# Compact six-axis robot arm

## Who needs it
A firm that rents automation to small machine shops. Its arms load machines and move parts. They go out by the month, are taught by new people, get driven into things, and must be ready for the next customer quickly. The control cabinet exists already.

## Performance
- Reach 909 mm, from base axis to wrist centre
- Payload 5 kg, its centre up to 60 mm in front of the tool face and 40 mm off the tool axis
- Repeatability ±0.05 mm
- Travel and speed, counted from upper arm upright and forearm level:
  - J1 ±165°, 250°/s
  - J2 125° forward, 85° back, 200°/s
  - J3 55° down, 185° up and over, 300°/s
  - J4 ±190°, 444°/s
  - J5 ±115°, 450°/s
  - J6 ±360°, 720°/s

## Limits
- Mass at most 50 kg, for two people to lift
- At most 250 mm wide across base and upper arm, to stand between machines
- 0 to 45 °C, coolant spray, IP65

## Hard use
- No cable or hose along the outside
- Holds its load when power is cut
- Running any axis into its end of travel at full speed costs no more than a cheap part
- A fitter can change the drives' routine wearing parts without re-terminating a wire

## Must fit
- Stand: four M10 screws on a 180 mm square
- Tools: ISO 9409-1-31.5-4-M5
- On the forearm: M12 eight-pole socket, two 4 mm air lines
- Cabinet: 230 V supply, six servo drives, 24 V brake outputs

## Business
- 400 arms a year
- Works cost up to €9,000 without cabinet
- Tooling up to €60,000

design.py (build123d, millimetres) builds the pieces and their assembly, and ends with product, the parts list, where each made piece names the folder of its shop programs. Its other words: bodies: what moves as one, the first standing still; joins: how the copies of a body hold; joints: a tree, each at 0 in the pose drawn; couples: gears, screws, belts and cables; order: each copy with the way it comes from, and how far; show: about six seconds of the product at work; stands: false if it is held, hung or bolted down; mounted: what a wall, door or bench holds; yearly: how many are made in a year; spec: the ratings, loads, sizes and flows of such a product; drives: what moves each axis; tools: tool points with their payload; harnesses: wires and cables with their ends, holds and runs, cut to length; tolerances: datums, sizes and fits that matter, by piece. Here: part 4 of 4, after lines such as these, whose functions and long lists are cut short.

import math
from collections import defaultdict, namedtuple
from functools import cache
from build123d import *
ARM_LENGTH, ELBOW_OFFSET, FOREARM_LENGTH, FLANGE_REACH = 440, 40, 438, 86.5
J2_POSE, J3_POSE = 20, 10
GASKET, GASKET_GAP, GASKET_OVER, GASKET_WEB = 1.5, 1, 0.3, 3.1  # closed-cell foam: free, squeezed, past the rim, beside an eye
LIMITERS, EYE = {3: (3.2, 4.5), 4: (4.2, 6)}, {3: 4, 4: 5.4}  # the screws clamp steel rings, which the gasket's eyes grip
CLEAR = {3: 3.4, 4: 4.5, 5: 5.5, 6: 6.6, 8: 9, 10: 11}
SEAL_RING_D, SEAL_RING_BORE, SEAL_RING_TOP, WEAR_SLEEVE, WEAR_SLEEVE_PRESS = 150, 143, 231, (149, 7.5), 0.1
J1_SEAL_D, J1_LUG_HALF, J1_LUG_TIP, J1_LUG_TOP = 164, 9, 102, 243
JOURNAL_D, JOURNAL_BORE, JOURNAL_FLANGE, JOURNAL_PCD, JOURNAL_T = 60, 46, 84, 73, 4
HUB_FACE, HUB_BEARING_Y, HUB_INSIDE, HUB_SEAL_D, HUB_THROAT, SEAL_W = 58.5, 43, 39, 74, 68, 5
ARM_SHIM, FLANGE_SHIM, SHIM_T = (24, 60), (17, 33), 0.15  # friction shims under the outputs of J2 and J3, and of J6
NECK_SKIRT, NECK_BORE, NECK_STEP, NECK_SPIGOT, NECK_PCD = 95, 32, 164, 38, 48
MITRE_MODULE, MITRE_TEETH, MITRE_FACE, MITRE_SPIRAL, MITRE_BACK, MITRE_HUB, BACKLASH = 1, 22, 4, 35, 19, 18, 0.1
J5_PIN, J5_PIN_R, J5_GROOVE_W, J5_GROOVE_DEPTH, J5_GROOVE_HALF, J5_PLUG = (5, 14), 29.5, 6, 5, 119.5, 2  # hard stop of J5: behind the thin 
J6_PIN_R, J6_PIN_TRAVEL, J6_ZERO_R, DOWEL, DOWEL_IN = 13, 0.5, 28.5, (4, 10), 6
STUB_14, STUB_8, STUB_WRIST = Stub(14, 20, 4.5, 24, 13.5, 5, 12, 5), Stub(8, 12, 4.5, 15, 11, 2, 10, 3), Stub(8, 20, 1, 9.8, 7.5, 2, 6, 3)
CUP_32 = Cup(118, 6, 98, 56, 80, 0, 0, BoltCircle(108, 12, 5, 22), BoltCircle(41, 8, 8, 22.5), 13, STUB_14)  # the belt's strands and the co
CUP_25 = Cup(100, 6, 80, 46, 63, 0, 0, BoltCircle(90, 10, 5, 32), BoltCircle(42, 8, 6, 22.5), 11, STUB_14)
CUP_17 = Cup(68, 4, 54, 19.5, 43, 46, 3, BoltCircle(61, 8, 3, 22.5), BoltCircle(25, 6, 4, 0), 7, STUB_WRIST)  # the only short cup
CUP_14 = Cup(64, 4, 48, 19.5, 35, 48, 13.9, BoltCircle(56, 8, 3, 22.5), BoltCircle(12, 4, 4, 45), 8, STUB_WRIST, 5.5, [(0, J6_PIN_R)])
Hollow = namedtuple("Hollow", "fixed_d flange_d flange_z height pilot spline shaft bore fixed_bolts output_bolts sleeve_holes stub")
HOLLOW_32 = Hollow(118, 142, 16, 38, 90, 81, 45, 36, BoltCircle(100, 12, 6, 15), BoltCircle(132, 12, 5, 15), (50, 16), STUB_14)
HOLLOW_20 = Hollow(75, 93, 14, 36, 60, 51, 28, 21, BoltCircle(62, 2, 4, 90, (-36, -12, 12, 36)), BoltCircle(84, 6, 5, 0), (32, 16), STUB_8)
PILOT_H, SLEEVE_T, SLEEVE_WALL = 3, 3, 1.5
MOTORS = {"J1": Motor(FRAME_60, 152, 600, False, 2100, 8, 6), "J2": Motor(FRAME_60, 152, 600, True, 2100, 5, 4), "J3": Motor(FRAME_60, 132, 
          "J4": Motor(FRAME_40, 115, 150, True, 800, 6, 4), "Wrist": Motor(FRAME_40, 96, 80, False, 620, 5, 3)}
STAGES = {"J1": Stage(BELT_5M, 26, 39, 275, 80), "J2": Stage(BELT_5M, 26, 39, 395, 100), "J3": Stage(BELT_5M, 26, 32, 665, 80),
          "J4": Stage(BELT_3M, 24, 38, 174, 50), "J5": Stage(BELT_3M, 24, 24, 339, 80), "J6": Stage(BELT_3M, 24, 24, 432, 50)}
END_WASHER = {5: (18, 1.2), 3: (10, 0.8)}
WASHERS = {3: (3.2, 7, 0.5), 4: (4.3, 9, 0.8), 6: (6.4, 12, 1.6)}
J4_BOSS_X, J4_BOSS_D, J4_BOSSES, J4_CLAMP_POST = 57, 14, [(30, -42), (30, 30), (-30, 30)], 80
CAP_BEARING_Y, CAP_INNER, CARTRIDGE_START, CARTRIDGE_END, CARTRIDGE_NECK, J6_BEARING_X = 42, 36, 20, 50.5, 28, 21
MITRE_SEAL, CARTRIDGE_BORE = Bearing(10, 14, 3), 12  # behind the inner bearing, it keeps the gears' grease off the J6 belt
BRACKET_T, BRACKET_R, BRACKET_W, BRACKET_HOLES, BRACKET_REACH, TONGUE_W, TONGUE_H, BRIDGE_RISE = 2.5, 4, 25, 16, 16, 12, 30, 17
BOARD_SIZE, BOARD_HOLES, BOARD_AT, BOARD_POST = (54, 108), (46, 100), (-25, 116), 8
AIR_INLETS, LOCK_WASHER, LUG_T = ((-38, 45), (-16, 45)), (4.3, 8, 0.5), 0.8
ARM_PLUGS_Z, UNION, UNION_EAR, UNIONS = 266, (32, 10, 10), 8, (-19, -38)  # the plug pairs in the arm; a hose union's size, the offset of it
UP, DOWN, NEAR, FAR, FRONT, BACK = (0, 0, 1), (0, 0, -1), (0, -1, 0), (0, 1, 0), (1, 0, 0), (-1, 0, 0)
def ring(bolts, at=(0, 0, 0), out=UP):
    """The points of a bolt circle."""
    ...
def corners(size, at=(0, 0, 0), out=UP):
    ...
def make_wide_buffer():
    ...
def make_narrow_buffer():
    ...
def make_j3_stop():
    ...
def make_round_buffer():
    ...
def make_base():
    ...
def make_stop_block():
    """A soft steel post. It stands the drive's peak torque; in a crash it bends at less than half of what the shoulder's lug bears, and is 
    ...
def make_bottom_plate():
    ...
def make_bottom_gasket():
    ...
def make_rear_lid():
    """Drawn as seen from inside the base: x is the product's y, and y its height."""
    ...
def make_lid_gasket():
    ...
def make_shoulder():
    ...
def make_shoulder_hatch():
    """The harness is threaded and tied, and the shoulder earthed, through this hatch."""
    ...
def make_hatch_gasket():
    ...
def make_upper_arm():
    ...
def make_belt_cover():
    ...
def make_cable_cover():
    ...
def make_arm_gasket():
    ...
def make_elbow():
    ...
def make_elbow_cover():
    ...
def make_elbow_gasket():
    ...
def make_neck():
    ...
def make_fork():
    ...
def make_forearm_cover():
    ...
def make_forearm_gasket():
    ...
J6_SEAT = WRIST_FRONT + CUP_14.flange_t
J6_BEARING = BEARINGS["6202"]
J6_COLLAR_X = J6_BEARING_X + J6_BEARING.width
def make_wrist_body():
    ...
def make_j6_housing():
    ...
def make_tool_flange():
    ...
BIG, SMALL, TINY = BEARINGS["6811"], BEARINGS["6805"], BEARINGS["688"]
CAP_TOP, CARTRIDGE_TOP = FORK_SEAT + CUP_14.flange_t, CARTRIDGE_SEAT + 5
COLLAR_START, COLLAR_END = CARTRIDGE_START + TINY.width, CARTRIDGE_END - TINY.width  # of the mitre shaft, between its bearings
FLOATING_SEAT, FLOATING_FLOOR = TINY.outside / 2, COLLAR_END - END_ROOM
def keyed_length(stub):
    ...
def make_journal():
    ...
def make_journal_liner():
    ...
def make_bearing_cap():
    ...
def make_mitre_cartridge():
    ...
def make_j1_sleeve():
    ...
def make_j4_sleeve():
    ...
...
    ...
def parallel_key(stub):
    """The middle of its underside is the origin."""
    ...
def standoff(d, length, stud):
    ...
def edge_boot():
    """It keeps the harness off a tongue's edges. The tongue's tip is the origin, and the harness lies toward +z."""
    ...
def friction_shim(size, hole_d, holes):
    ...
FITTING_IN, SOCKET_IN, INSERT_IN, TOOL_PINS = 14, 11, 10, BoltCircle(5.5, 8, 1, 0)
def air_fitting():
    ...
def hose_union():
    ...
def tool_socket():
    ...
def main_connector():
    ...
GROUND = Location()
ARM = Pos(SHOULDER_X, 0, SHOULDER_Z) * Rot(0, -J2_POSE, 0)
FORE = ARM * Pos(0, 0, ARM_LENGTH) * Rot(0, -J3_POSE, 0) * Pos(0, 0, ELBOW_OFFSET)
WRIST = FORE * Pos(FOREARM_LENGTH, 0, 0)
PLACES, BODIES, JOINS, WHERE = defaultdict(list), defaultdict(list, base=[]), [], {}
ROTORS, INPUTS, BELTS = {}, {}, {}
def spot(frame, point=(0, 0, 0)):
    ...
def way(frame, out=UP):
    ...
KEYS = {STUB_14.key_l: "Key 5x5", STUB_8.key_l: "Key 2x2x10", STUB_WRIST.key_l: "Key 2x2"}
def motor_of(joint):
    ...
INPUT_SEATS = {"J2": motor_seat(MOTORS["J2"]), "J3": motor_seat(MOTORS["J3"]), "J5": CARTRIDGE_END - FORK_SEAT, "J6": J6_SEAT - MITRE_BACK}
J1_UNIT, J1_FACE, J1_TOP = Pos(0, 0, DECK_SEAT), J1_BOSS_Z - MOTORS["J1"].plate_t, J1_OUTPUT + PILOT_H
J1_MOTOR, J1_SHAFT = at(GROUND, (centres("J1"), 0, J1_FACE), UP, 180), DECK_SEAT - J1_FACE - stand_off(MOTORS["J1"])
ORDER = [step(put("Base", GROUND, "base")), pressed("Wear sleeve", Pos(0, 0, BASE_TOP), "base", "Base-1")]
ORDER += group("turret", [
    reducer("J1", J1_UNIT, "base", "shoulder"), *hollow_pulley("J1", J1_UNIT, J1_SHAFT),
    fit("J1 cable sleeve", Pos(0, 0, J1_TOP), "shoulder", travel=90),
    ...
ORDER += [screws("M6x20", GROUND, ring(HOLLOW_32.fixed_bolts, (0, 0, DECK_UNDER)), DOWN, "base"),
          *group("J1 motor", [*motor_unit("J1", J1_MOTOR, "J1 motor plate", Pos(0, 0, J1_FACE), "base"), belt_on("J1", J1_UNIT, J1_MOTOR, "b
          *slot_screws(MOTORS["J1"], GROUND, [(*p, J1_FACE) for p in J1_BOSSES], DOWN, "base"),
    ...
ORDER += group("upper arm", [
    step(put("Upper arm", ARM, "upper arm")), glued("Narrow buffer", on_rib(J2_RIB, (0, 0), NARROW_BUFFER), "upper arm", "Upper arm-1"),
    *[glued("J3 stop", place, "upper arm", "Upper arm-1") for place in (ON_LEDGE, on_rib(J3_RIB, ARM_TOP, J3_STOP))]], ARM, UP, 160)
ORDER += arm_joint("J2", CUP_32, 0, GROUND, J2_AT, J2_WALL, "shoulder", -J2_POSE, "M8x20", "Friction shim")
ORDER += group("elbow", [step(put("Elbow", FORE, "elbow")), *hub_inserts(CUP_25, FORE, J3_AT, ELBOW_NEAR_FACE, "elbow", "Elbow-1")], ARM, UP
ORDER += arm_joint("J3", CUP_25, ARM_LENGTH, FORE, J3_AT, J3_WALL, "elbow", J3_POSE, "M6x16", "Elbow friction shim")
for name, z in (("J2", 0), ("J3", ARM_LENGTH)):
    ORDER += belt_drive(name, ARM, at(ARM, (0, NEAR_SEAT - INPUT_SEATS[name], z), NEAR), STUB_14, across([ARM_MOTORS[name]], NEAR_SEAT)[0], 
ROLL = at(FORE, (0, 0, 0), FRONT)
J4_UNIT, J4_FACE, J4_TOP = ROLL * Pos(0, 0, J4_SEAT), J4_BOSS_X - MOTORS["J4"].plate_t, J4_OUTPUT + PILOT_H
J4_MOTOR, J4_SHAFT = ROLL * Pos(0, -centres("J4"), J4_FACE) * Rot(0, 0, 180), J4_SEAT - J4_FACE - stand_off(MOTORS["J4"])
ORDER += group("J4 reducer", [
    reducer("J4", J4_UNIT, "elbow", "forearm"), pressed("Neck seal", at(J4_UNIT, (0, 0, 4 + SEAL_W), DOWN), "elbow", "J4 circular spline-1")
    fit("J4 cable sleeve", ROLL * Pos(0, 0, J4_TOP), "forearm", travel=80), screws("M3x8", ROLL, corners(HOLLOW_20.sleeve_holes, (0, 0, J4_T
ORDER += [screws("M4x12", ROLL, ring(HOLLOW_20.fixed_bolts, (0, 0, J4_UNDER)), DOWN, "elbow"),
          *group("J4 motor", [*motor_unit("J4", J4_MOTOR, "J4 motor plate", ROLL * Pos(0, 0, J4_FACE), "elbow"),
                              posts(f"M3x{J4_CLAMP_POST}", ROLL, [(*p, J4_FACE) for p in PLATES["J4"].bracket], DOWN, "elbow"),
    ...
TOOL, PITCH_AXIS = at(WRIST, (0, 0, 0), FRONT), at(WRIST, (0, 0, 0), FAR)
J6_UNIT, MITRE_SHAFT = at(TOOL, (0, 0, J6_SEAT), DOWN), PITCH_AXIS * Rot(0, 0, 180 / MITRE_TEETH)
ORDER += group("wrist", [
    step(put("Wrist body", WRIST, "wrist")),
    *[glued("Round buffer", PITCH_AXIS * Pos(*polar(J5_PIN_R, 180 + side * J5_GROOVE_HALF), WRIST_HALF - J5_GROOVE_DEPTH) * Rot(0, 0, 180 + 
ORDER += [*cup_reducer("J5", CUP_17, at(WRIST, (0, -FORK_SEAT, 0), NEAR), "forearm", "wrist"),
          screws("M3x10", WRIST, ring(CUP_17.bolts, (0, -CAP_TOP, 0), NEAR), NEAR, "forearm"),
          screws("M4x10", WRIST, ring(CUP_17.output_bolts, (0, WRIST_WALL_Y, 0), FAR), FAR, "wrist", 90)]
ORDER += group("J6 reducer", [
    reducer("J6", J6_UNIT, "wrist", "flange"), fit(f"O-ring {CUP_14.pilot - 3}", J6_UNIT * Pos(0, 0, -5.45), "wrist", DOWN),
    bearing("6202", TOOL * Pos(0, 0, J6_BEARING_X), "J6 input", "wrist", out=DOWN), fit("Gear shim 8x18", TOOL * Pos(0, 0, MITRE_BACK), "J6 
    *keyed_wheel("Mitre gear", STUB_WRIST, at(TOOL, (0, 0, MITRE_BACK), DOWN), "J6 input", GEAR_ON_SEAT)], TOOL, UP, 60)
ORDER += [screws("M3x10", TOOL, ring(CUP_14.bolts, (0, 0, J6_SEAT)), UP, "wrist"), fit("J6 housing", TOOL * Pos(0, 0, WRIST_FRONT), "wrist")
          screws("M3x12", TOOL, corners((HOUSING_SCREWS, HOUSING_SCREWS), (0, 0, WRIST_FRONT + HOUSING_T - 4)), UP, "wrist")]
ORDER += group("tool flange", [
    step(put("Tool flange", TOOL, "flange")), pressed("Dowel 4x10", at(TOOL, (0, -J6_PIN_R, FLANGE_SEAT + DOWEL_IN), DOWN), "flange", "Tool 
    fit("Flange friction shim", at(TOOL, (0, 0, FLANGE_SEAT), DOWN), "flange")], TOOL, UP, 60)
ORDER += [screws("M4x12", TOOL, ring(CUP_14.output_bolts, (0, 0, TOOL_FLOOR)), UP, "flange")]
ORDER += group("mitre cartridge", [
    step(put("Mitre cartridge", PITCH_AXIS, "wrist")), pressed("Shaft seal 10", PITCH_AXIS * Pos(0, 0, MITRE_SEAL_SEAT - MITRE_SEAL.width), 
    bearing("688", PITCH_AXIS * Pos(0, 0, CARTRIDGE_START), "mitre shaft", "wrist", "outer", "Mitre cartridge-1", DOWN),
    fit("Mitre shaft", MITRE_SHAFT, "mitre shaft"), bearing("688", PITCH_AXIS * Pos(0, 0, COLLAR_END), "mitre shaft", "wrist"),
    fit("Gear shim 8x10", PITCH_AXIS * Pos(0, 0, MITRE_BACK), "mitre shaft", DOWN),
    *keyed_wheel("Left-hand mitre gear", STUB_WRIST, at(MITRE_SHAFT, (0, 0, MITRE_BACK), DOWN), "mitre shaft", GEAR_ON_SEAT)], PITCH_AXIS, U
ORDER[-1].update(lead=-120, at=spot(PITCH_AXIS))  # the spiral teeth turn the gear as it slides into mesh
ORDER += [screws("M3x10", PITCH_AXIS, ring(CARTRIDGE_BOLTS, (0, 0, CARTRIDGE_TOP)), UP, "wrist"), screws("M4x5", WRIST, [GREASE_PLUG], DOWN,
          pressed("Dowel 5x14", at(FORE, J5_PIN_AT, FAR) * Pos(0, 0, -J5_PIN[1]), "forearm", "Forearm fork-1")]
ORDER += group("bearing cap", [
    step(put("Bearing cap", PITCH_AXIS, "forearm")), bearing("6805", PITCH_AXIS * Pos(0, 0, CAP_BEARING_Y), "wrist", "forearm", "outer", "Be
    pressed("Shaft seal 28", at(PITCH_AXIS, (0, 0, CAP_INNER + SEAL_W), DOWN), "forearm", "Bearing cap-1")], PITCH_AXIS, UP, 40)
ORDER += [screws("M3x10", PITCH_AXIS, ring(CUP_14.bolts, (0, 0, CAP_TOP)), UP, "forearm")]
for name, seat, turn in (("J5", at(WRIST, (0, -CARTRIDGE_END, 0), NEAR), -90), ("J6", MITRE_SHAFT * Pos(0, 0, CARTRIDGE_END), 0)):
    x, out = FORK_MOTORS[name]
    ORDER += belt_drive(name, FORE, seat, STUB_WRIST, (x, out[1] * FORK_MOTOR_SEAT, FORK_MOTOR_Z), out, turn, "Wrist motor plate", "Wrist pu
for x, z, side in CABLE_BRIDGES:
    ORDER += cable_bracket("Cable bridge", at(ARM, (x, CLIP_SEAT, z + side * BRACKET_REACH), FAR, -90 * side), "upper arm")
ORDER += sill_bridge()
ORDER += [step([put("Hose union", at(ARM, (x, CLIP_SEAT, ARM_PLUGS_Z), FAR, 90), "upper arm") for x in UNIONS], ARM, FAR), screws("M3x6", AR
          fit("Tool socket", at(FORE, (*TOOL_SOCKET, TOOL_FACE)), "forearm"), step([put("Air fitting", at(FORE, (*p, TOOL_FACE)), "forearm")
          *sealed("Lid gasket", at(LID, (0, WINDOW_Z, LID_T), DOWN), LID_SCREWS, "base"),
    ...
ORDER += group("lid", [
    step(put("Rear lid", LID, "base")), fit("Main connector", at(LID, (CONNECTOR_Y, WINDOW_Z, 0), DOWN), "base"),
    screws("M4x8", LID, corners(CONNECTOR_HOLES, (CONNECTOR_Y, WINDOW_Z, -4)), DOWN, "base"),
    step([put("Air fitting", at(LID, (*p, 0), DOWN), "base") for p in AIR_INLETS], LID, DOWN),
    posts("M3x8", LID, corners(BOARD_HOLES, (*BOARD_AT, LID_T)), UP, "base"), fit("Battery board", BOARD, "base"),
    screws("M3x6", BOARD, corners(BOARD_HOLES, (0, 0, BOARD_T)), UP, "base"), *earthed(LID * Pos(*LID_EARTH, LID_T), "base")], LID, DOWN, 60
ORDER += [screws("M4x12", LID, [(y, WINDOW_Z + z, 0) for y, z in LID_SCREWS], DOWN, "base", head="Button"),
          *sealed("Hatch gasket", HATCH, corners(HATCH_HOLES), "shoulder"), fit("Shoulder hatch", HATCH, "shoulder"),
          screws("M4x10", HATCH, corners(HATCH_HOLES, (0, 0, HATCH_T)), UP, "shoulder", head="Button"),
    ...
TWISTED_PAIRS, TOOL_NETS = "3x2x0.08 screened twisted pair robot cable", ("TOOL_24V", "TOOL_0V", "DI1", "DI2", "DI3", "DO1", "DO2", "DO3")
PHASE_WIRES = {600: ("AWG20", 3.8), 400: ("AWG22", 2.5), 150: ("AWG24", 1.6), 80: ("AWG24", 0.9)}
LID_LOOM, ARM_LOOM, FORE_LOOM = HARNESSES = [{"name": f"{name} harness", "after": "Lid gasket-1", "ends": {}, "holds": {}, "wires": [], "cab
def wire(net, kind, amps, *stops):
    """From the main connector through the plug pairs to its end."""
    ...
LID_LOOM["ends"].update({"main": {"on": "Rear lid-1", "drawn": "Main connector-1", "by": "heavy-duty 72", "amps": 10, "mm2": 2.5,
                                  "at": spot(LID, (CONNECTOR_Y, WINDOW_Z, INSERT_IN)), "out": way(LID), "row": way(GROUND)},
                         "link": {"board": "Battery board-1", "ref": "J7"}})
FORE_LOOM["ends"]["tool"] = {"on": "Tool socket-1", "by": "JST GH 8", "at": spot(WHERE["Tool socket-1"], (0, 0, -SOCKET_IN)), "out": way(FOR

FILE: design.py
for k, (net, colour) in enumerate(zip(TOOL_NETS, ("brown", "blue", "white", "green", "yellow", "grey", "pink", "red")), 1):
    wire(net, f"AWG26 PTFE flex {colour}", 1 if k < 3 else 0.1, f"main.{52 + k}", f"tool lines.{k}", f"forearm tool lines.{k}", f"tool.{k}")
LINK_CORES = [("+5V_IN", "red", 0.5), ("GND", "black", 0.5), *((f"SD{n}{pole}", colour, 0.02) for n in range(6, 0, -1) for pole, colour in (("+", "blue"), ("-", "white"))), *[("SHIELD", "grey", 0)] * 2]
for pairs, d, pins in ((4, 3.9, (*range(1, 9), 15)), (3, 3.6, (*range(9, 15), 16))):
    LID_LOOM["cables"].append({"kind": f"{pairs}x2x0.14 screened twisted pair cable", "d": d, "from": "main", "to": "link",
                               "cores": [[LINK_CORES[n - 1][0], str(36 + n), str(n), *LINK_CORES[n - 1][1:]] for n in pins]})
for k in (1, 2):
    for loom, copy, union_end in ((ARM_LOOM, f"Air fitting-{k + 2}", DOWN), (FORE_LOOM, f"Air fitting-{k}", UP)):
        union = WHERE[f"Hose union-{k}"]
        loom["ends"][f"air {k}"] = {"on": copy, "by": "fitting", "at": spot(WHERE[copy], (0, 0, -FITTING_IN)), "out": way(WHERE[copy], DOWN)}
        loom["ends"][f"union {k}"] = {"on": f"Hose union-{k}", "by": "fitting", "at": spot(union, (-union_end[2] * UNION[0] / 2, 0, UNION[2] / 2)), "out": way(ARM, union_end)}
        loom["cables"].append({"kind": "PU hose 4x2.5", "d": 4, "from": f"air {k}", "to": f"union {k}"})
for k in range(1, 7):
    case, m, loom = ROTORS[f"J{k}"][0][0], motor_of(f"J{k}"), ARM_LOOM if k < 4 else FORE_LOOM
    (mouths, out), (gauge, amps) = motor_sockets(m), PHASE_WIRES[m.watts]
    for name, plug, mouth in zip(("motor", "encoder"), motor_plugs(m), mouths):
        loom["ends"][f"{name} {k}"] = {"on": case, "by": plug, "at": spot(WHERE[case], mouth), "out": way(WHERE[case], out), "row": way(WHERE[case], FRONT),
                                       **({"keyed": "the branches of J5 are too short to reach J6"} if k > 4 else {})}
    ARM_LOOM["ends"][f"board {k}"] = {"board": "Battery board-1", "ref": f"J{k}", "keyed": "by a numbered sleeve"}
    cores = [(f"U{k}", gauge, "red", amps), (f"V{k}", gauge, "white", amps), (f"W{k}", gauge, "black", amps), ("PE", gauge, "green-yellow", 0),
             (f"BRAKE{k}+", "AWG26", "orange", 0.3), (f"BRAKE{k}-", "AWG26", "violet", 0.3)]
    for n, (net, size, colour, load) in enumerate(cores, 1):
        pairs = [f"{name}.{6 * ((k - 1) % 3) + n}" for name in (("arm power",) if k < 4 else ("wrist power", "forearm power"))]
        wire(net, f"{size} PTFE flex {colour}", load, f"main.{6 * (k - 1) + n}", *pairs, f"motor {k}.{n}")
    cores = [("+5V", "red", 0.08), ("GND", "black", 0.08), (f"SD{k}+", "blue", 0.02), (f"SD{k}-", "white", 0.02), ("GND", "green", 0.001), ("VBAT", "brown", 0.001), ("SHIELD", "grey", 0)]
    stops = [(f"board {k}", 0), *[("forearm encoders", len(cores) * (k - 4))] * (k > 3), (f"encoder {k}", 0)]
    for loom, (start, first), (end, last) in zip((ARM_LOOM, FORE_LOOM), stops, stops[1:]):
        loom["cables"].append({"kind": TWISTED_PAIRS, "d": 3.2, "from": start, "to": end,
                               "cores": [[net, str(first + n), str(last + n), colour, load] for n, (net, colour, load) in enumerate(cores, 1)]})


def tie(bracket, point, along):
    return {"tie": bracket, "at": spot(WHERE[bracket], point), "along": way(WHERE[bracket], along)}


def on_bridge(k, along, off=8.5, reach=22):
    return tie(f"Cable bridge-{k}", (reach, 0, BRIDGE_RISE + BRACKET_T + off), along)


def led(frame, *points):
    return [spot(frame, p) for p in points]


def braided(*via):
    return {"via": list(via), "cover": "braid"}


ARM_PLUGS = ("forearm power", "forearm encoders", "forearm tool lines", "union 1", "union 2")
LID_LOOM["runs"] = [
    ["main", 150, [-72, 48, 140], [-50, 58, 150], "arm power"], ["main", 140, [-72, 38, 135], [-50, 42, 145], "wrist power"], ["main", 130, [-72, 28, 135], [-50, 28, 142], "tool lines"],
    ["main", 150, [-66, 33, 106], [-42, 10, 92], [-66, -13, 76], "link"], ["main", 110, [-80, 35, 65], "lid earth"], ["main", 145, [-72, 40, 100], [-68, 52, 76], [-88, 48, 74], [-100, 46, 110], "base earth"]]
ARM_LOOM["holds"] = {"fan": {"at": [-45, -55, 92], "along": [0, -0.25, -1]}, "base": on_bridge(6, FRONT), "shoulder": on_bridge(5, FRONT),
                     "arm": on_bridge(2, BACK), "J2 leads": on_bridge(4, FRONT, 4)}
ARM_LOOM["runs"] = [  # the loops behind the lid let it be laid back to change the cell
    *[[f"board {k}", length, [-62, -42, 150 - 6 * k], "fan"] for k, length in enumerate((100, 94, 88, 84, 82, 82), 1)], ["fan", 115, [-58, -56, 50], [-70, -34, 32], "base"],
    *[[name, length, [-50, y, 52], [-66, 4, 34], "base"] for name, length, y in (("arm power", 135, 48), ("wrist power", 125, 36), ("tool lines", 110, 24))],
    ["air 1", 150, [-60, -40, 62], [-72, -30, 82], [-88, -22, 56], "base"], ["air 2", 150, [-52, 4, 50], [-62, 34, 42], [-84, 8, 36], "base"],
    ["base", 140, [-5, -22, 42], [30, -58, 64], "motor 1"], ["base", 140, [-5, -22, 36], [30, -58, 48], "encoder 1"],
    braided("base", 362, [-4, 0, 48], [4, 0, 100], [0, 0, 190], [0, 2, 260], "shoulder"),  # straight up J1, from the floor to the drum
    ["shoulder", 85, [-8, 16, 382], [-20, 27, 366], "shoulder earth"],
    braided("shoulder", 385, [8, 2, 400], [36, 0, 406], [52, 12, 386], *led(ARM, (4, 45, -4), (0, 72, -4), (8, 98, 28), (20, 102, 110)), "arm"),
    ["arm", 100, *led(ARM, (-12, 103, 236)), "J2 leads"], ["J2 leads", 95, *led(ARM, (-20, 100, 135)), "motor 2"], ["J2 leads", 106, *led(ARM, (-32, 102, 135)), "encoder 2"],
    ["arm", 105, *led(ARM, (-6, 94, 224), (-16, 92, 200)), "motor 3"], ["arm", 120, *led(ARM, (-8, 92, 228), (-22, 84, 204)), "encoder 3"], ["arm", 78, "arm earth"],
    *[["arm", length, end] for end, length in zip(ARM_PLUGS, (60, 63, 60, 66, 80))]]
FORE_LOOM["holds"] = {"arm": on_bridge(3, BACK), "elbow": tie("Cable bracket-1", (7, 0, 25), DOWN), "fork": on_bridge(1, BACK, 7, 13)}
FORE_LOOM["runs"] = [
    *[[end, length, "arm"] for end, length in zip(ARM_PLUGS, (55, 54, 50, 48, 58))],
    braided("arm", 330, *led(ARM, (-2, 97, 412), (0, 72, 442), (0, 42, 446)), *led(FORE, (-26, 30, -30), (-66, 30, -16), (-76, 12, -2)), "elbow"),
    ["elbow", 130, *led(FORE, (-22, -14, -4), (-56, -22, -12), (-80, -14, -28)), "motor 4"],
    ["elbow", 160, *led(FORE, (-26, -8, 6), (-38, -30, 10), (-70, -30, -6), (-85, -18, -32)), "encoder 4"], ["elbow", 110, *led(FORE, (-36, -12, -6), (-60, -28, -20), (-56, -32, -38)), "elbow earth"],
    braided("elbow", 380, *led(FORE, (50, 0, 0), (120, 0, 0), (180, 3, 7), (228, 12, -10), (270, 9, -19)), "fork"),  # along J4, and straight on under the wrist's motors
    ["fork", 60, *led(FORE, (345, 5, -8)), "motor 5"], ["fork", 135, *led(FORE, (340, -4, -20), (348, -20, -2), (349, -4, 20), (344, 18, 16)), "encoder 5"],
    ["fork", 125, *led(FORE, (336, -4, -26), (320, -10, -36), (272, -6, -36)), "motor 6"], ["fork", 145, *led(FORE, (339, -9, -28), (320, -24, -38), (274, -23, -35)), "encoder 6"],
    *[["fork", length, *led(FORE, (342, y, z)), end] for end, length, y, z in (("tool", 80, -6, 4), ("air 1", 90, -16, 0), ("air 2", 75, 14, 8))],
    ["fork", 90, *led(FORE, (332, 8, -30), (316, 22, -39), (314, 38, -38)), "fork earth"]]


def copies(name, piece):
    return [place * piece for place in PLACES[name]]


SEALS = {"Shaft seal 150": (SEAL_RING_D, J1_SEAL_D), "Shaft seal 98": (CUP_32.pilot, CUP_32.pilot + 12), "Shaft seal 80": (CUP_25.pilot, CUP_25.pilot + 12),
         "Shaft seal 60": (JOURNAL_D, HUB_SEAL_D), "Shaft seal 28": (CARTRIDGE_NECK, SMALL.outside), "Neck seal": (NECK_SKIRT, HOLLOW_20.fixed_d - 1.5)}  # lip, seat; the neck seal is all rubber, and is stretched on
STANDOFFS = {"M3x80": (3, J4_CLAMP_POST, 5.5), "M3x8": (3, BOARD_POST, 4.5)}  # thread, length, stud
J6_JOURNAL = (J6_BEARING.bore, J6_SEAT - J6_COLLAR_X, J6_SEAT - J6_BEARING_X)

if __name__ == "__main__":
    assembly = Compound(children=[
        *copies("Base", make_base()),  # Base
        *copies("Shoulder", make_shoulder()),  # Shoulder
        *copies("Upper arm", make_upper_arm()),  # Upper arm
        *copies("Belt cover", make_belt_cover()),  # Belt cover
        *copies("Cable cover", make_cable_cover()),  # Cable cover
        *copies("Elbow", make_elbow()),  # Elbow
        *copies("Elbow cover", make_elbow_cover()),  # Elbow cover
        *copies("Neck", make_neck()),  # Neck
        *copies("Forearm fork", make_fork()),  # Forearm fork
        *copies("Forearm cover", make_forearm_cover()),  # Forearm cover
        *copies("Wrist body", make_wrist_body()),  # Wrist body
        *copies("J6 housing", make_j6_housing()),  # J6 housing
        *copies("Tool flange", make_tool_flange()),  # Tool flange
        *copies("Stop block", make_stop_block()),  # Stop block
        *copies("J3 stop", make_j3_stop()),  # J3 stop
        *copies("Wide buffer", make_wide_buffer()),  # Wide buffer
        *copies("Narrow buffer", make_narrow_buffer()),  # Narrow buffer
        *copies("Round buffer", make_round_buffer()),  # Round buffer
        *copies("Shoulder hatch", make_shoulder_hatch()),  # Shoulder hatch
        *copies("Rear lid", make_rear_lid()),  # Rear lid
        *copies("Bottom plate", make_bottom_plate()),  # Bottom plate
        *copies("Journal", make_journal()),  # Journal
        *copies("Journal liner", make_journal_liner()),  # Journal liner
        *copies("Bearing cap", make_bearing_cap()),  # Bearing cap
        *copies("Mitre cartridge", make_mitre_cartridge()),  # Mitre cartridge
        *copies("Mitre shaft", make_mitre_shaft()),  # Mitre shaft
        *copies("J1 cable sleeve", make_j1_sleeve()),  # J1 cable sleeve
        *copies("J4 cable sleeve", make_j4_sleeve()),  # J4 cable sleeve
        *copies("Large motor pulley", make_large_motor_pulley()),  # Large motor pulley
        *copies("Small motor pulley", make_small_motor_pulley()),  # Small motor pulley
        *copies("J1 pulley", make_j1_pulley()),  # J1 pulley
        *copies("J2 pulley", make_j2_pulley()),  # J2 pulley
        *copies("J3 pulley", make_j3_pulley()),  # J3 pulley
        *copies("J4 pulley", make_j4_pulley()),  # J4 pulley
        *copies("Wrist pulley", make_wrist_pulley()),  # Wrist pulley
        *copies("J1 motor plate", make_j1_motor_plate()),  # J1 motor plate
        *copies("Arm motor plate", make_arm_motor_plate()),  # Arm motor plate
        *copies("J4 motor plate", make_j4_motor_plate()),  # J4 motor plate
        *copies("Wrist motor plate", make_wrist_motor_plate()),  # Wrist motor plate
        *copies("Cable bracket", make_cable_bracket()),  # Cable bracket
        *copies("Cable bridge", make_cable_bridge()),  # Cable bridge
        *copies("Arm gasket", make_arm_gasket()),  # Arm gasket
        *copies("Elbow gasket", make_elbow_gasket()),  # Elbow gasket
        *copies("Forearm gasket", make_forearm_gasket()),  # Forearm gasket
        *copies("Lid gasket", make_lid_gasket()),  # Lid gasket
        *copies("Hatch gasket", make_hatch_gasket()),  # Hatch gasket
        *copies("Bottom gasket", make_bottom_gasket()),  # Bottom gasket
        *copies("Battery board", make_battery_board()),  # Battery board
        *copies("J1 servomotor", motor_case(MOTORS["J1"])),  # J1 servomotor
        *copies("J1 motor rotor", motor_rotor(MOTORS["J1"])),  # J1 motor rotor
        *copies("J2 servomotor", motor_case(MOTORS["J2"])),  # J2 servomotor
        *copies("J2 motor rotor", motor_rotor(MOTORS["J2"])),  # J2 motor rotor
        *copies("J3 servomotor", motor_case(MOTORS["J3"])),  # J3 servomotor
        *copies("J3 motor rotor", motor_rotor(MOTORS["J3"])),  # J3 motor rotor
        *copies("J4 servomotor", motor_case(MOTORS["J4"])),  # J4 servomotor
        *copies("J4 motor rotor", motor_rotor(MOTORS["J4"])),  # J4 motor rotor
        *copies("Wrist servomotor", motor_case(MOTORS["Wrist"])),  # Wrist servomotor
        *copies("Wrist motor rotor", motor_rotor(MOTORS["Wrist"])),  # Wrist motor rotor
        *copies("J1 circular spline", hollow_fixed(HOLLOW_32)),  # J1 circular spline
        *copies("J1 flexspline", hollow_output(HOLLOW_32, threaded=False)),  # J1 flexspline
        *copies("J1 wave generator", hollow_input(HOLLOW_32, J1_SHAFT, PULLEYS["J1"])),  # J1 wave generator
        *copies("J4 circular spline", hollow_fixed(HOLLOW_20)),  # J4 circular spline
        *copies("J4 flexspline", hollow_output(HOLLOW_20, threaded=True)),  # J4 flexspline
        *copies("J4 wave generator", hollow_input(HOLLOW_20, J4_SHAFT, PULLEYS["J4"])),  # J4 wave generator
        *copies("J2 circular spline", cup_housing(CUP_32)),  # J2 circular spline
        *copies("J2 flexspline", cup_output(CUP_32)),  # J2 flexspline
        *copies("J2 wave generator", cup_input(CUP_32, INPUT_SEATS["J2"])),  # J2 wave generator
        *copies("J3 circular spline", cup_housing(CUP_25)),  # J3 circular spline
        *copies("J3 flexspline", cup_output(CUP_25)),  # J3 flexspline
        *copies("J3 wave generator", cup_input(CUP_25, INPUT_SEATS["J3"])),  # J3 wave generator
        *copies("J5 circular spline", cup_housing(CUP_17)),  # J5 circular spline
        *copies("J5 flexspline", cup_output(CUP_17)),  # J5 flexspline
        *copies("J5 wave generator", cup_input(CUP_17, INPUT_SEATS["J5"])),  # J5 wave generator
        *copies("J6 circular spline", cup_housing(CUP_14)),  # J6 circular spline
        *copies("J6 flexspline", cup_output(CUP_14)),  # J6 flexspline
        *copies("J6 wave generator", cup_input(CUP_14, INPUT_SEATS["J6"], J6_JOURNAL)),  # J6 wave generator
        *copies("J1 belt", toothed_belt("J1")),  # J1 belt
        *copies("J2 belt", toothed_belt("J2")),  # J2 belt
        *copies("J3 belt", toothed_belt("J3")),  # J3 belt
        *copies("J4 belt", toothed_belt("J4")),  # J4 belt
        *copies("J5 belt", toothed_belt("J5")),  # J5 belt
        *copies("J6 belt", toothed_belt("J6")),  # J6 belt
        *copies("Mitre gear", mitre_gear(1)),  # Mitre gear
        *copies("Left-hand mitre gear", mitre_gear(-1)),  # Left-hand mitre gear
        *copies("Gear shim 8x18", washer(STUB_WRIST.shaft, MITRE_HUB, J6_BEARING_X - MITRE_BACK)),  # Gear shim 8x18
        *copies("Gear shim 8x10", washer(STUB_WRIST.shaft, 10, CARTRIDGE_START - MITRE_BACK)),  # Gear shim 8x10
        *copies("Bearing 6811 inner ring", inner_ring("6811")),  # Bearing 6811 inner ring
        *copies("Bearing 6811 outer ring", outer_ring("6811")),  # Bearing 6811 outer ring
        *copies("Bearing 6805 inner ring", inner_ring("6805")),  # Bearing 6805 inner ring
        *copies("Bearing 6805 outer ring", outer_ring("6805")),  # Bearing 6805 outer ring
        *copies("Bearing 6202 inner ring", inner_ring("6202")),  # Bearing 6202 inner ring
        *copies("Bearing 6202 outer ring", outer_ring("6202")),  # Bearing 6202 outer ring
        *copies("Bearing 688 inner ring", inner_ring("688")),  # Bearing 688 inner ring
        *copies("Bearing 688 outer ring", outer_ring("688")),  # Bearing 688 outer ring
        *copies("Shaft seal 150", lip_seal(*SEALS["Shaft seal 150"])),  # Shaft seal 150
        *copies("Shaft seal 98", lip_seal(*SEALS["Shaft seal 98"])),  # Shaft seal 98
        *copies("Shaft seal 80", lip_seal(*SEALS["Shaft seal 80"])),  # Shaft seal 80
        *copies("Shaft seal 60", lip_seal(*SEALS["Shaft seal 60"])),  # Shaft seal 60
        *copies("Shaft seal 28", lip_seal(*SEALS["Shaft seal 28"])),  # Shaft seal 28
        *copies("Shaft seal 10", lip_seal(*MITRE_SEAL)),  # Shaft seal 10
        *copies("Neck seal", lip_seal(*SEALS["Neck seal"])),  # Neck seal
        *copies("Wear sleeve", washer(WEAR_SLEEVE[0], SEAL_RING_D, WEAR_SLEEVE[1])),  # Wear sleeve
        *copies("O-ring 95", o_ring(95.3)),  # O-ring 95
        *copies("O-ring 77", o_ring(77.3)),  # O-ring 77
        *copies("O-ring 51", o_ring(51.3)),  # O-ring 51
        *copies("O-ring 45", o_ring(45.3)),  # O-ring 45

        *copies("Friction shim", friction_shim(ARM_SHIM, CLEAR[8], ring(CUP_32.output_bolts))),  # Friction shim
        *copies("Elbow friction shim", friction_shim(ARM_SHIM, CLEAR[6], ring(CUP_25.output_bolts))),  # Elbow friction shim
        *copies("Flange friction shim", friction_shim(FLANGE_SHIM, DOWEL[0] + 0.2, CUP_14.dowels)),  # Flange friction shim
        *copies("Edge boot", edge_boot()),  # Edge boot
        *copies("Main connector", main_connector()),  # Main connector
        *copies("Tool socket", tool_socket()),  # Tool socket
        *copies("Air fitting", air_fitting()),  # Air fitting
        *copies("Hose union", hose_union()),  # Hose union
        *copies("Key 5x5", parallel_key(STUB_14)),  # Key 5x5
        *copies("Key 2x2", parallel_key(STUB_WRIST)),  # Key 2x2
        *copies("Key 2x2x10", parallel_key(STUB_8)),  # Key 2x2x10
        *copies("Dowel 4x10", dowel(*DOWEL)),  # Dowel 4x10
        *copies("Dowel 5x14", dowel(*J5_PIN)),  # Dowel 5x14
        *copies("Standoff M3x80, thread lock", standoff(*STANDOFFS["M3x80"])),  # Standoff M3x80, thread lock
        *copies("Standoff M3x8, thread lock", standoff(*STANDOFFS["M3x8"])),  # Standoff M3x8, thread lock
        *copies("Limiter ring M4", washer(*LIMITERS[4], GASKET_GAP)),  # Limiter ring M4
        *copies("Limiter ring M3", washer(*LIMITERS[3], GASKET_GAP)),  # Limiter ring M3
        *copies("Washer M4", washer(*WASHERS[4])),  # Washer M4
        *copies("Washer M3", washer(*WASHERS[3])),  # Washer M3
        *copies("Washer M6", washer(*WASHERS[6])),  # Washer M6
        *copies("Sealing washer M4", washer(*WASHERS[4])),  # Sealing washer M4
        *copies("End washer M5", washer(5.3, *END_WASHER[5])),  # End washer M5
        *copies("End washer M3", washer(3.2, *END_WASHER[3])),  # End washer M3
        *copies("Set screw M4x5, thread lock", set_screw(4, 5)),  # Set screw M4x5, thread lock
        *copies("Set screw M4x12, thread lock", set_screw(4, 12)),  # Set screw M4x12, thread lock
        *copies("Set screw M8x6, thread lock", set_screw(8, 6)),  # Set screw M8x6, thread lock
        *copies("Earth lock washer", washer(*LOCK_WASHER)),  # Earth lock washer
        *copies("Earth screw", button_screw(4, 6)),  # Earth screw
        *copies("Cap screw M3x6, thread lock", cap_screw(3, 6)),  # Cap screw M3x6, thread lock
        *copies("Cap screw M3x8, thread lock", cap_screw(3, 8)),  # Cap screw M3x8, thread lock
        *copies("Cap screw M3x10, thread lock", cap_screw(3, 10)),  # Cap screw M3x10, thread lock
        *copies("Cap screw M3x12, thread lock", cap_screw(3, 12)),  # Cap screw M3x12, thread lock
        *copies("Cap screw M4x8, thread lock", cap_screw(4, 8)),  # Cap screw M4x8, thread lock
        *copies("Cap screw M4x10, thread lock", cap_screw(4, 10)),  # Cap screw M4x10, thread lock
        *copies("Cap screw M4x12, thread lock", cap_screw(4, 12)),  # Cap screw M4x12, thread lock
        *copies("Cap screw M4x16, thread lock", cap_screw(4, 16)),  # Cap screw M4x16, thread lock
        *copies("Cap screw M5x12, thread lock", cap_screw(5, 12)),  # Cap screw M5x12, thread lock
        *copies("Cap screw M5x14, thread lock", cap_screw(5, 14)),  # Cap screw M5x14, thread lock
        *copies("Cap screw M5x20, thread lock", cap_screw(5, 20)),  # Cap screw M5x20, thread lock
        *copies("Cap screw M5x30, thread lock", cap_screw(5, 30)),  # Cap screw M5x30, thread lock
        *copies("Cap screw M6x16, thread lock", cap_screw(6, 16)),  # Cap screw M6x16, thread lock
        *copies("Cap screw M6x20, thread lock", cap_screw(6, 20)),  # Cap screw M6x20, thread lock
        *copies("Cap screw M8x20, thread lock", cap_screw(8, 20)),  # Cap screw M8x20, thread lock
        *copies("Cap screw M8x25, thread lock", cap_screw(8, 25)),  # Cap screw M8x25, thread lock
        *copies("Button screw M3x8, thread lock", button_screw(3, 8)),  # Button screw M3x8, thread lock
        *copies("Button screw M4x10, thread lock", button_screw(4, 10)),  # Button screw M4x10, thread lock
        *copies("Button screw M4x12, thread lock", button_screw(4, 12)),  # Button screw M4x12, thread lock
        *copies("Button screw M4x16, thread lock", button_screw(4, 16)),  # Button screw M4x16, thread lock
        *copies("Button screw M5x6, thread lock", button_screw(5, 6)),  # Button screw M5x6, thread lock
        *copies("Button screw M5x10, thread lock", button_screw(5, 10)),  # Button screw M5x10, thread lock
    ])

# ================================================================ the product
CASTING = "aluminium A356"  # the foundry supplies it heat-treated to T6
ALUMINIUM, STEEL, SHEET, PLATE, STRIP = "aluminium 6061-T6", "steel C45", "steel DC01", "mild steel S235", "structural steel S355"
WHITE, ZINC, BLACKENED, FOAM_GREY = "#f1f1f0 paint", "zinc steel", "blackened steel", "light grey rubber"
URETHANE = "TPU"  # 95 Shore A


def made(folder, material, finish):
    return {"folder": folder, "material": material, "finish": finish}


def bought(name, finish="steel", material="steel", **more):
    return {"bought": name, "finish": finish, "material": material, **more}


PIECES = {
    "Base": made("base", CASTING, WHITE),
    "Shoulder": made("shoulder", CASTING, WHITE),
    "Upper arm": made("upper_arm", CASTING, WHITE),
    "Belt cover": made("belt_cover", CASTING, WHITE),
    "Cable cover": made("cable_cover", CASTING, WHITE),
    "Elbow": made("elbow", CASTING, WHITE),
    "Elbow cover": made("elbow_cover", CASTING, WHITE),
    "Neck": made("neck", ALUMINIUM, WHITE),
    "Forearm fork": made("fork", CASTING, WHITE),
    "Forearm cover": made("forearm_cover", CASTING, WHITE),
    "Wrist body": made("wrist_body", ALUMINIUM, WHITE),
    "J6 housing": made("j6_housing", ALUMINIUM, "black paint"),
    "Tool flange": made("tool_flange", "stainless steel 303", "stainless steel"),
    "Stop block": made("stop_block", PLATE, ZINC),
    "J3 stop": made("j3_stop", URETHANE, "black rubber"),
    "Wide buffer": made("wide_buffer", URETHANE, "black rubber"),
    "Narrow buffer": made("narrow_buffer", URETHANE, "black rubber"),
    "Round buffer": made("round_buffer", URETHANE, "black rubber"),
    "Shoulder hatch": made("shoulder_hatch", SHEET, WHITE),
    "Rear lid": made("rear_lid", PLATE, WHITE),
    "Bottom plate": made("bottom_plate", SHEET, ZINC),
    "Journal": made("journal", STEEL, BLACKENED),
    "Journal liner": made("journal_liner", "acetal (POM)", "white plastic"),
    "Bearing cap": made("bearing_cap", ALUMINIUM, "aluminium"),
    "Mitre cartridge": made("mitre_cartridge", STEEL, BLACKENED),
    "Mitre shaft": made("mitre_shaft", STEEL, BLACKENED),
    "J1 cable sleeve": made("j1_sleeve", "acetal (POM)", "white plastic"),
    "J4 cable sleeve": made("j4_sleeve", "acetal (POM)", "white plastic"),
    "Large motor pulley": made("large_motor_pulley", ALUMINIUM, "aluminium"),
    "Small motor pulley": made("small_motor_pulley", ALUMINIUM, "aluminium"),
    "J1 pulley": made("j1_pulley", ALUMINIUM, "aluminium"),
    "J2 pulley": made("j2_pulley", ALUMINIUM, "aluminium"),
    "J3 pulley": made("j3_pulley", ALUMINIUM, "aluminium"),
    "J4 pulley": made("j4_pulley", ALUMINIUM, "aluminium"),
    "Wrist pulley": made("wrist_pulley", ALUMINIUM, "aluminium"),
    "J1 motor plate": made("j1_motor_plate", ALUMINIUM, "aluminium"),
    "Arm motor plate": made("arm_motor_plate", PLATE, ZINC),
    "J4 motor plate": made("j4_motor_plate", ALUMINIUM, "aluminium"),
    "Wrist motor plate": made("wrist_motor_plate", PLATE, ZINC),
    "Cable bracket": made("cable_bracket", STRIP, ZINC),
    "Cable bridge": made("cable_bridge", STRIP, ZINC),
    "Arm gasket": made("arm_gasket", "foam", FOAM_GREY),
    "Elbow gasket": made("elbow_gasket", "foam", FOAM_GREY),
    "Forearm gasket": made("forearm_gasket", "foam", FOAM_GREY),
    "Lid gasket": made("lid_gasket", "foam", FOAM_GREY),
    "Hatch gasket": made("hatch_gasket", "foam", FOAM_GREY),
    "Bottom gasket": made("bottom_gasket", "foam", FOAM_GREY),
    "Battery board": made("battery_board", "FR4", "green plastic"),
    **{name: bought(f"hardened and ground spiral mitre gear, {hand} hand, module {MITRE_MODULE}, {MITRE_TEETH} teeth, bore 8 with keyway", material="case-hardening steel 16MnCr5")
       for name, hand in (("Mitre gear", "right"), ("Left-hand mitre gear", "left"))},
    "Gear shim 8x18": bought("ground steel shim washer 8 x 18 x 2, in steps of 0.05"), "Gear shim 8x10": bought("ground steel shim washer 8 x 10 x 1, in steps of 0.05"),
    "Wear sleeve": bought("hardened, plunge-ground stainless wear sleeve for a shaft seal, 149 x 150 x 7.5", "stainless steel"),
    "Shaft seal 10": bought("radial shaft lip seal NBR 10 x 14 x 3, for grease, 10 m/s", "black rubber", "rubber NBR"),
    "Edge boot": bought("push-on rubber cap for flat bar 12 x 2.5", "black rubber", "rubber EPDM"),
    **{name: bought(f"diamond-coated steel friction shim 24 x 60 x 0.15 for a size {size} reducer, friction 0.6") for name, size in (("Friction shim", 32), ("Elbow friction shim", 25))},
    "Flange friction shim": bought("diamond-coated steel friction shim 17 x 33 x 0.15, friction 0.6"),
    "Main connector": bought("heavy-duty bulkhead connector 16B, 72 crimp contacts and earth, 250 V 10 A, with flange gasket, IP65", "grey paint", "aluminium", grams=260),
    "Tool socket": bought("M12 panel socket, 8 pins, 30 V 1 A, JST GH header behind, with O-ring, IP67", "nickel", "brass", grams=20, threads=tapped([(0, 0, 0)], DOWN, 16, 7, True)),
    "Air fitting": bought("bulkhead push-in union for 4 mm tube, M10x1, with O-ring", "nickel", "brass", grams=11, threads=tapped([(0, 0, 0)], DOWN, 10, 6, True)),
    "Hose union": bought("straight push-in union for 4 mm tube, with a screw lug", "black plastic", "acetal (POM)", grams=4),
    **{KEYS[s.key_l]: bought(f"parallel key DIN 6885 B {s.key}x{s.key}x{s.key_l}") for s in (STUB_14, STUB_8, STUB_WRIST)},
    "Dowel 4x10": {"bought": "ISO2338 4x10"}, "Dowel 5x14": {"bought": "ISO2338 5x14"},
    **{f"Washer M{d}": {"bought": f"ISO7089 M{d}"} for d in WASHERS}, "Sealing washer M4": {"bought": "NYLON M4"},
    "End washer M5": bought("large washer 5.3 x 18 x 1.2"), "End washer M3": bought("large washer 3.2 x 10 x 0.8"),
    "Earth screw": {"bought": "ISO7380 M4x6"}, "Earth lock washer": bought("serrated lock washer DIN 6798 A 4.3", ZINC),
}
for name in PLACES:
    if " screw M" in name:
        kind, _, size = name.split(",")[0].split()
        PIECES[name] = {"bought": {"Button": "ISO7380 ", "Set": "ISO4026 "}.get(kind, "ISO4762 ") + size, "finish": ZINC}
    elif name.startswith("O-ring"):
        PIECES[name] = {"bought": f"ORING {name.split()[1]}x1.5", "material": "rubber NBR"}
    elif name.endswith(" ring"):
        size = name.split()[1]
        PIECES[name] = bought("deep groove ball bearing 6811-2RS, 55 x 72 x 9") if size == "6811" else {"bought": "BEARING " + size}
for d, (bore, outside) in LIMITERS.items():
    PIECES[f"Limiter ring M{d}"] = bought(f"steel spacer washer {bore} x {outside} x {GASKET_GAP}", ZINC)
for name, sizes in SEALS.items():  # slim sections, made to order
    PIECES[name] = bought(f"radial shaft lip seal NBR {min(sizes):g} x {max(sizes):g} x {SEAL_W}", "black rubber", "rubber NBR")
for size, (d, length, stud) in STANDOFFS.items():
    threads = tapped([(0, 0, 0)], DOWN, d, stud, True) + tapped([(0, 0, length)], DOWN, d, 2 * d)
    PIECES[f"Standoff {size}, thread lock"] = bought(f"steel hexagon spacer M{d} x {length}, male and female", ZINC, threads=threads)
for name, m in MOTORS.items():
    torque = m.watts / 314
    unit = (f"AC servomotor {m.watts} W 200 V, {m.frame.size} mm frame, {torque:.2f} N m, 6000 rpm, with 24 V holding brake {max(torque, 0.32):.2f} N m, "
            f"17-bit absolute encoder, keyed shaft, {'end' if m.end_sockets else 'side'} sockets")
    PIECES[f"{name} servomotor"] = bought(unit, "black paint", grams=0.8 * m.grams)
    PIECES[f"{name} motor rotor"] = bought(unit, grams=0.2 * m.grams, threads=tapped([(0, 0, motor_seat(m) + keyed_length(m.frame.stub))], DOWN, m.frame.stub.end_screw, 10))
for name, u, size, grams in (("J1", HOLLOW_32, 32, 3400), ("J2", CUP_32, 32, 3100), ("J3", CUP_25, 25, 1500), ("J4", HOLLOW_20, 20, 1300), ("J5", CUP_17, 17, 460), ("J6", CUP_14, 14, 520)):
    hollow, stage = isinstance(u, Hollow), STAGES[name]
    unit = f"{'hollow-shaft ' * hollow}{'short-cup ' * (u is CUP_17)}strain wave reducer, size {size}, {stage.ratio}:1, sealed, with crossed roller bearing"
    if hollow:
        threads = (tapped(ring(u.fixed_bolts), UP, u.fixed_bolts.thread, 12),
                   tapped(corners(u.sleeve_holes, (0, 0, u.height + PILOT_H)), DOWN, 3, 6) + tapped(ring(u.output_bolts, (0, 0, u.height)), DOWN, 5, 12) * (name == "J4"), [])
    else:
        threads = ([], tapped(ring(u.output_bolts, (0, 0, -u.length)), UP, u.output_bolts.thread, u.thread_depth),
                   tapped([(0, 0, INPUT_SEATS[name] + keyed_length(u.stub))], DOWN, u.stub.end_screw, 10))
    for part, share, holes in zip(("circular spline", "flexspline", "wave generator"), (0.52, 0.35, 0.13) if hollow else (0.6, 0.25, 0.15), threads):
        PIECES[f"{name} {part}"] = bought(unit, grams=round(share * grams), threads=holes)
    PIECES[f"{name} belt"] = bought(f"toothed belt HTD {stage.length}-{stage.belt.pitch}M-{stage.belt.width}, {stage.belt.pitch} mm pitch, {stage.belt.width} mm wide", "black rubber", "rubber CR")

# The ranges are the controller's. Hard stops with buffers lie 1.5 to 2.5 degrees past both ends of J1, J2, J3 and J5.
# name, fixed link, moving link, a point of the axis, its direction, range from the pose as drawn, rated and peak N m, degrees a second
AXES = [("J1", "base", "shoulder", spot(J1_UNIT), way(GROUND), (-165, 165), 150, 300, 250),
        ("J2", "shoulder", "upper arm", spot(ARM), way(GROUND, NEAR), (-125 - J2_POSE, 85 - J2_POSE), 175, 330, 200),
        ("J3", "upper arm", "elbow", spot(ARM, (0, 0, ARM_LENGTH)), way(GROUND, NEAR), (-55 - J3_POSE, 185 - J3_POSE), 80, 135, 300),
        ("J4", "elbow", "forearm", spot(J4_UNIT), way(ROLL), (-190, 190), 18, 50, 444),
        ("J5", "forearm", "wrist", spot(WRIST), way(GROUND, NEAR), (-115, 115), 9.5, 23, 450),
        ("J6", "wrist", "flange", spot(J6_UNIT), way(TOOL), (-360, 360), 5.6, 18, 720)]
JOINTS, COUPLES, DRIVES = [], [], []
for name, fixed, moving, point, axis, limits, rated, peak, speed in AXES:
    (_, flexspline, cam), carrier = INPUTS[name]
    motor, motor_pulley, motor_link = ROTORS[name]
    JOINTS += [{"name": name, "type": "hinge", "on": fixed, "moves": moving, "at": point, "axis": axis, "range": list(limits)},
               {"name": f"{name} input", "type": "hinge", "on": carrier, "moves": f"{name} input", "at": spot(WHERE[cam]), "axis": axis},
               {"name": f"{name} rotor", "type": "hinge", "on": motor_link, "moves": f"{name} rotor", "at": spot(WHERE[motor[1]]), "axis": way(WHERE[motor[1]])}]
    COUPLES.append({"follows": f"{name} input", "drive": name, "ratio": STAGES[name].ratio * (1 if carrier == moving else -1), "between": [cam, flexspline], "unit": True})
    if name == "J6":  # tilting J5 also rolls the mitre gears, and the J6 motor makes up for it; the couples leave that to "with"
        JOINTS.append({"name": "mitre shaft", "type": "hinge", "on": "wrist", "moves": "mitre shaft", "at": spot(PITCH_AXIS, (0, 0, CARTRIDGE_TOP)), "axis": way(PITCH_AXIS)})
        COUPLES.append({"follows": "mitre shaft", "drive": "J6 input", "ratio": -1, "between": ["Left-hand mitre gear-1", "Mitre gear-1"]})
    wheel = {"J5": "Wrist pulley-1", "J6": "Wrist pulley-2"}.get(name, f"{name} pulley-1")
    COUPLES.append({"follows": f"{name} rotor", "drive": "mitre shaft" if name == "J6" else f"{name} input", "between": [motor_pulley, wheel], "belt": BELTS[name]})
    DRIVES.append({"joint": name, "by": motor, "rated": rated, "peak": peak, "speed": speed, "brake": True, **({"with": "J5"} if name == "J6" else {})})

product = {
    "name": "Six-axis industrial robot arm, 909 mm reach",
    "yearly": 400,
    "pieces": PIECES, "bodies": dict(BODIES), "joins": JOINS, "joints": JOINTS, "couples": COUPLES, "drives": DRIVES, "order": ORDER, "harnesses": HARNESSES,
    "tools": [{"on": "Tool flange-1", "at": spot(TOOL, (0, 0, FLANGE_REACH)), "payload_kg": 5}],
    "stands": False, "mounted": ["Base-1"],
    "tolerances": {"Mitre cartridge": {"features": [{"at": [FLOATING_SEAT, 0, COLLAR_END + TINY.width / 2], "size": "H7"}]}},
    # volts are the cabinet's supply and watts the six motors together; the arm itself has no mains inlet
    "spec": {"grams": 45000, "volts": 230, "watts": 1910, "ip": 65, "celsius": [0, 45], "mates": [["Tool flange-1", "PCD 31.5"], ["Base-1", "holes 180"]]},
    "show": [{"move": {"J1": -70, "J2": -45, "J3": -5, "J5": -70}, "seconds": 1.3}, {"move": {"J2": -70, "J3": -12, "J5": -38}, "seconds": 0.7},
             {"move": {"J2": -30, "J3": 5, "J5": -90}, "seconds": 0.7}, {"move": {"J1": 15, "J4": 90, "J5": 45, "J6": 180}, "seconds": 1.0},
             {"move": {"J1": 100, "J2": -65, "J3": -15, "J4": 0, "J5": -40, "J6": -180}, "seconds": 1.2},
             {"move": {"J1": 0, "J2": 0, "J3": 0, "J5": 0, "J6": 0}, "seconds": 1.3}],
}
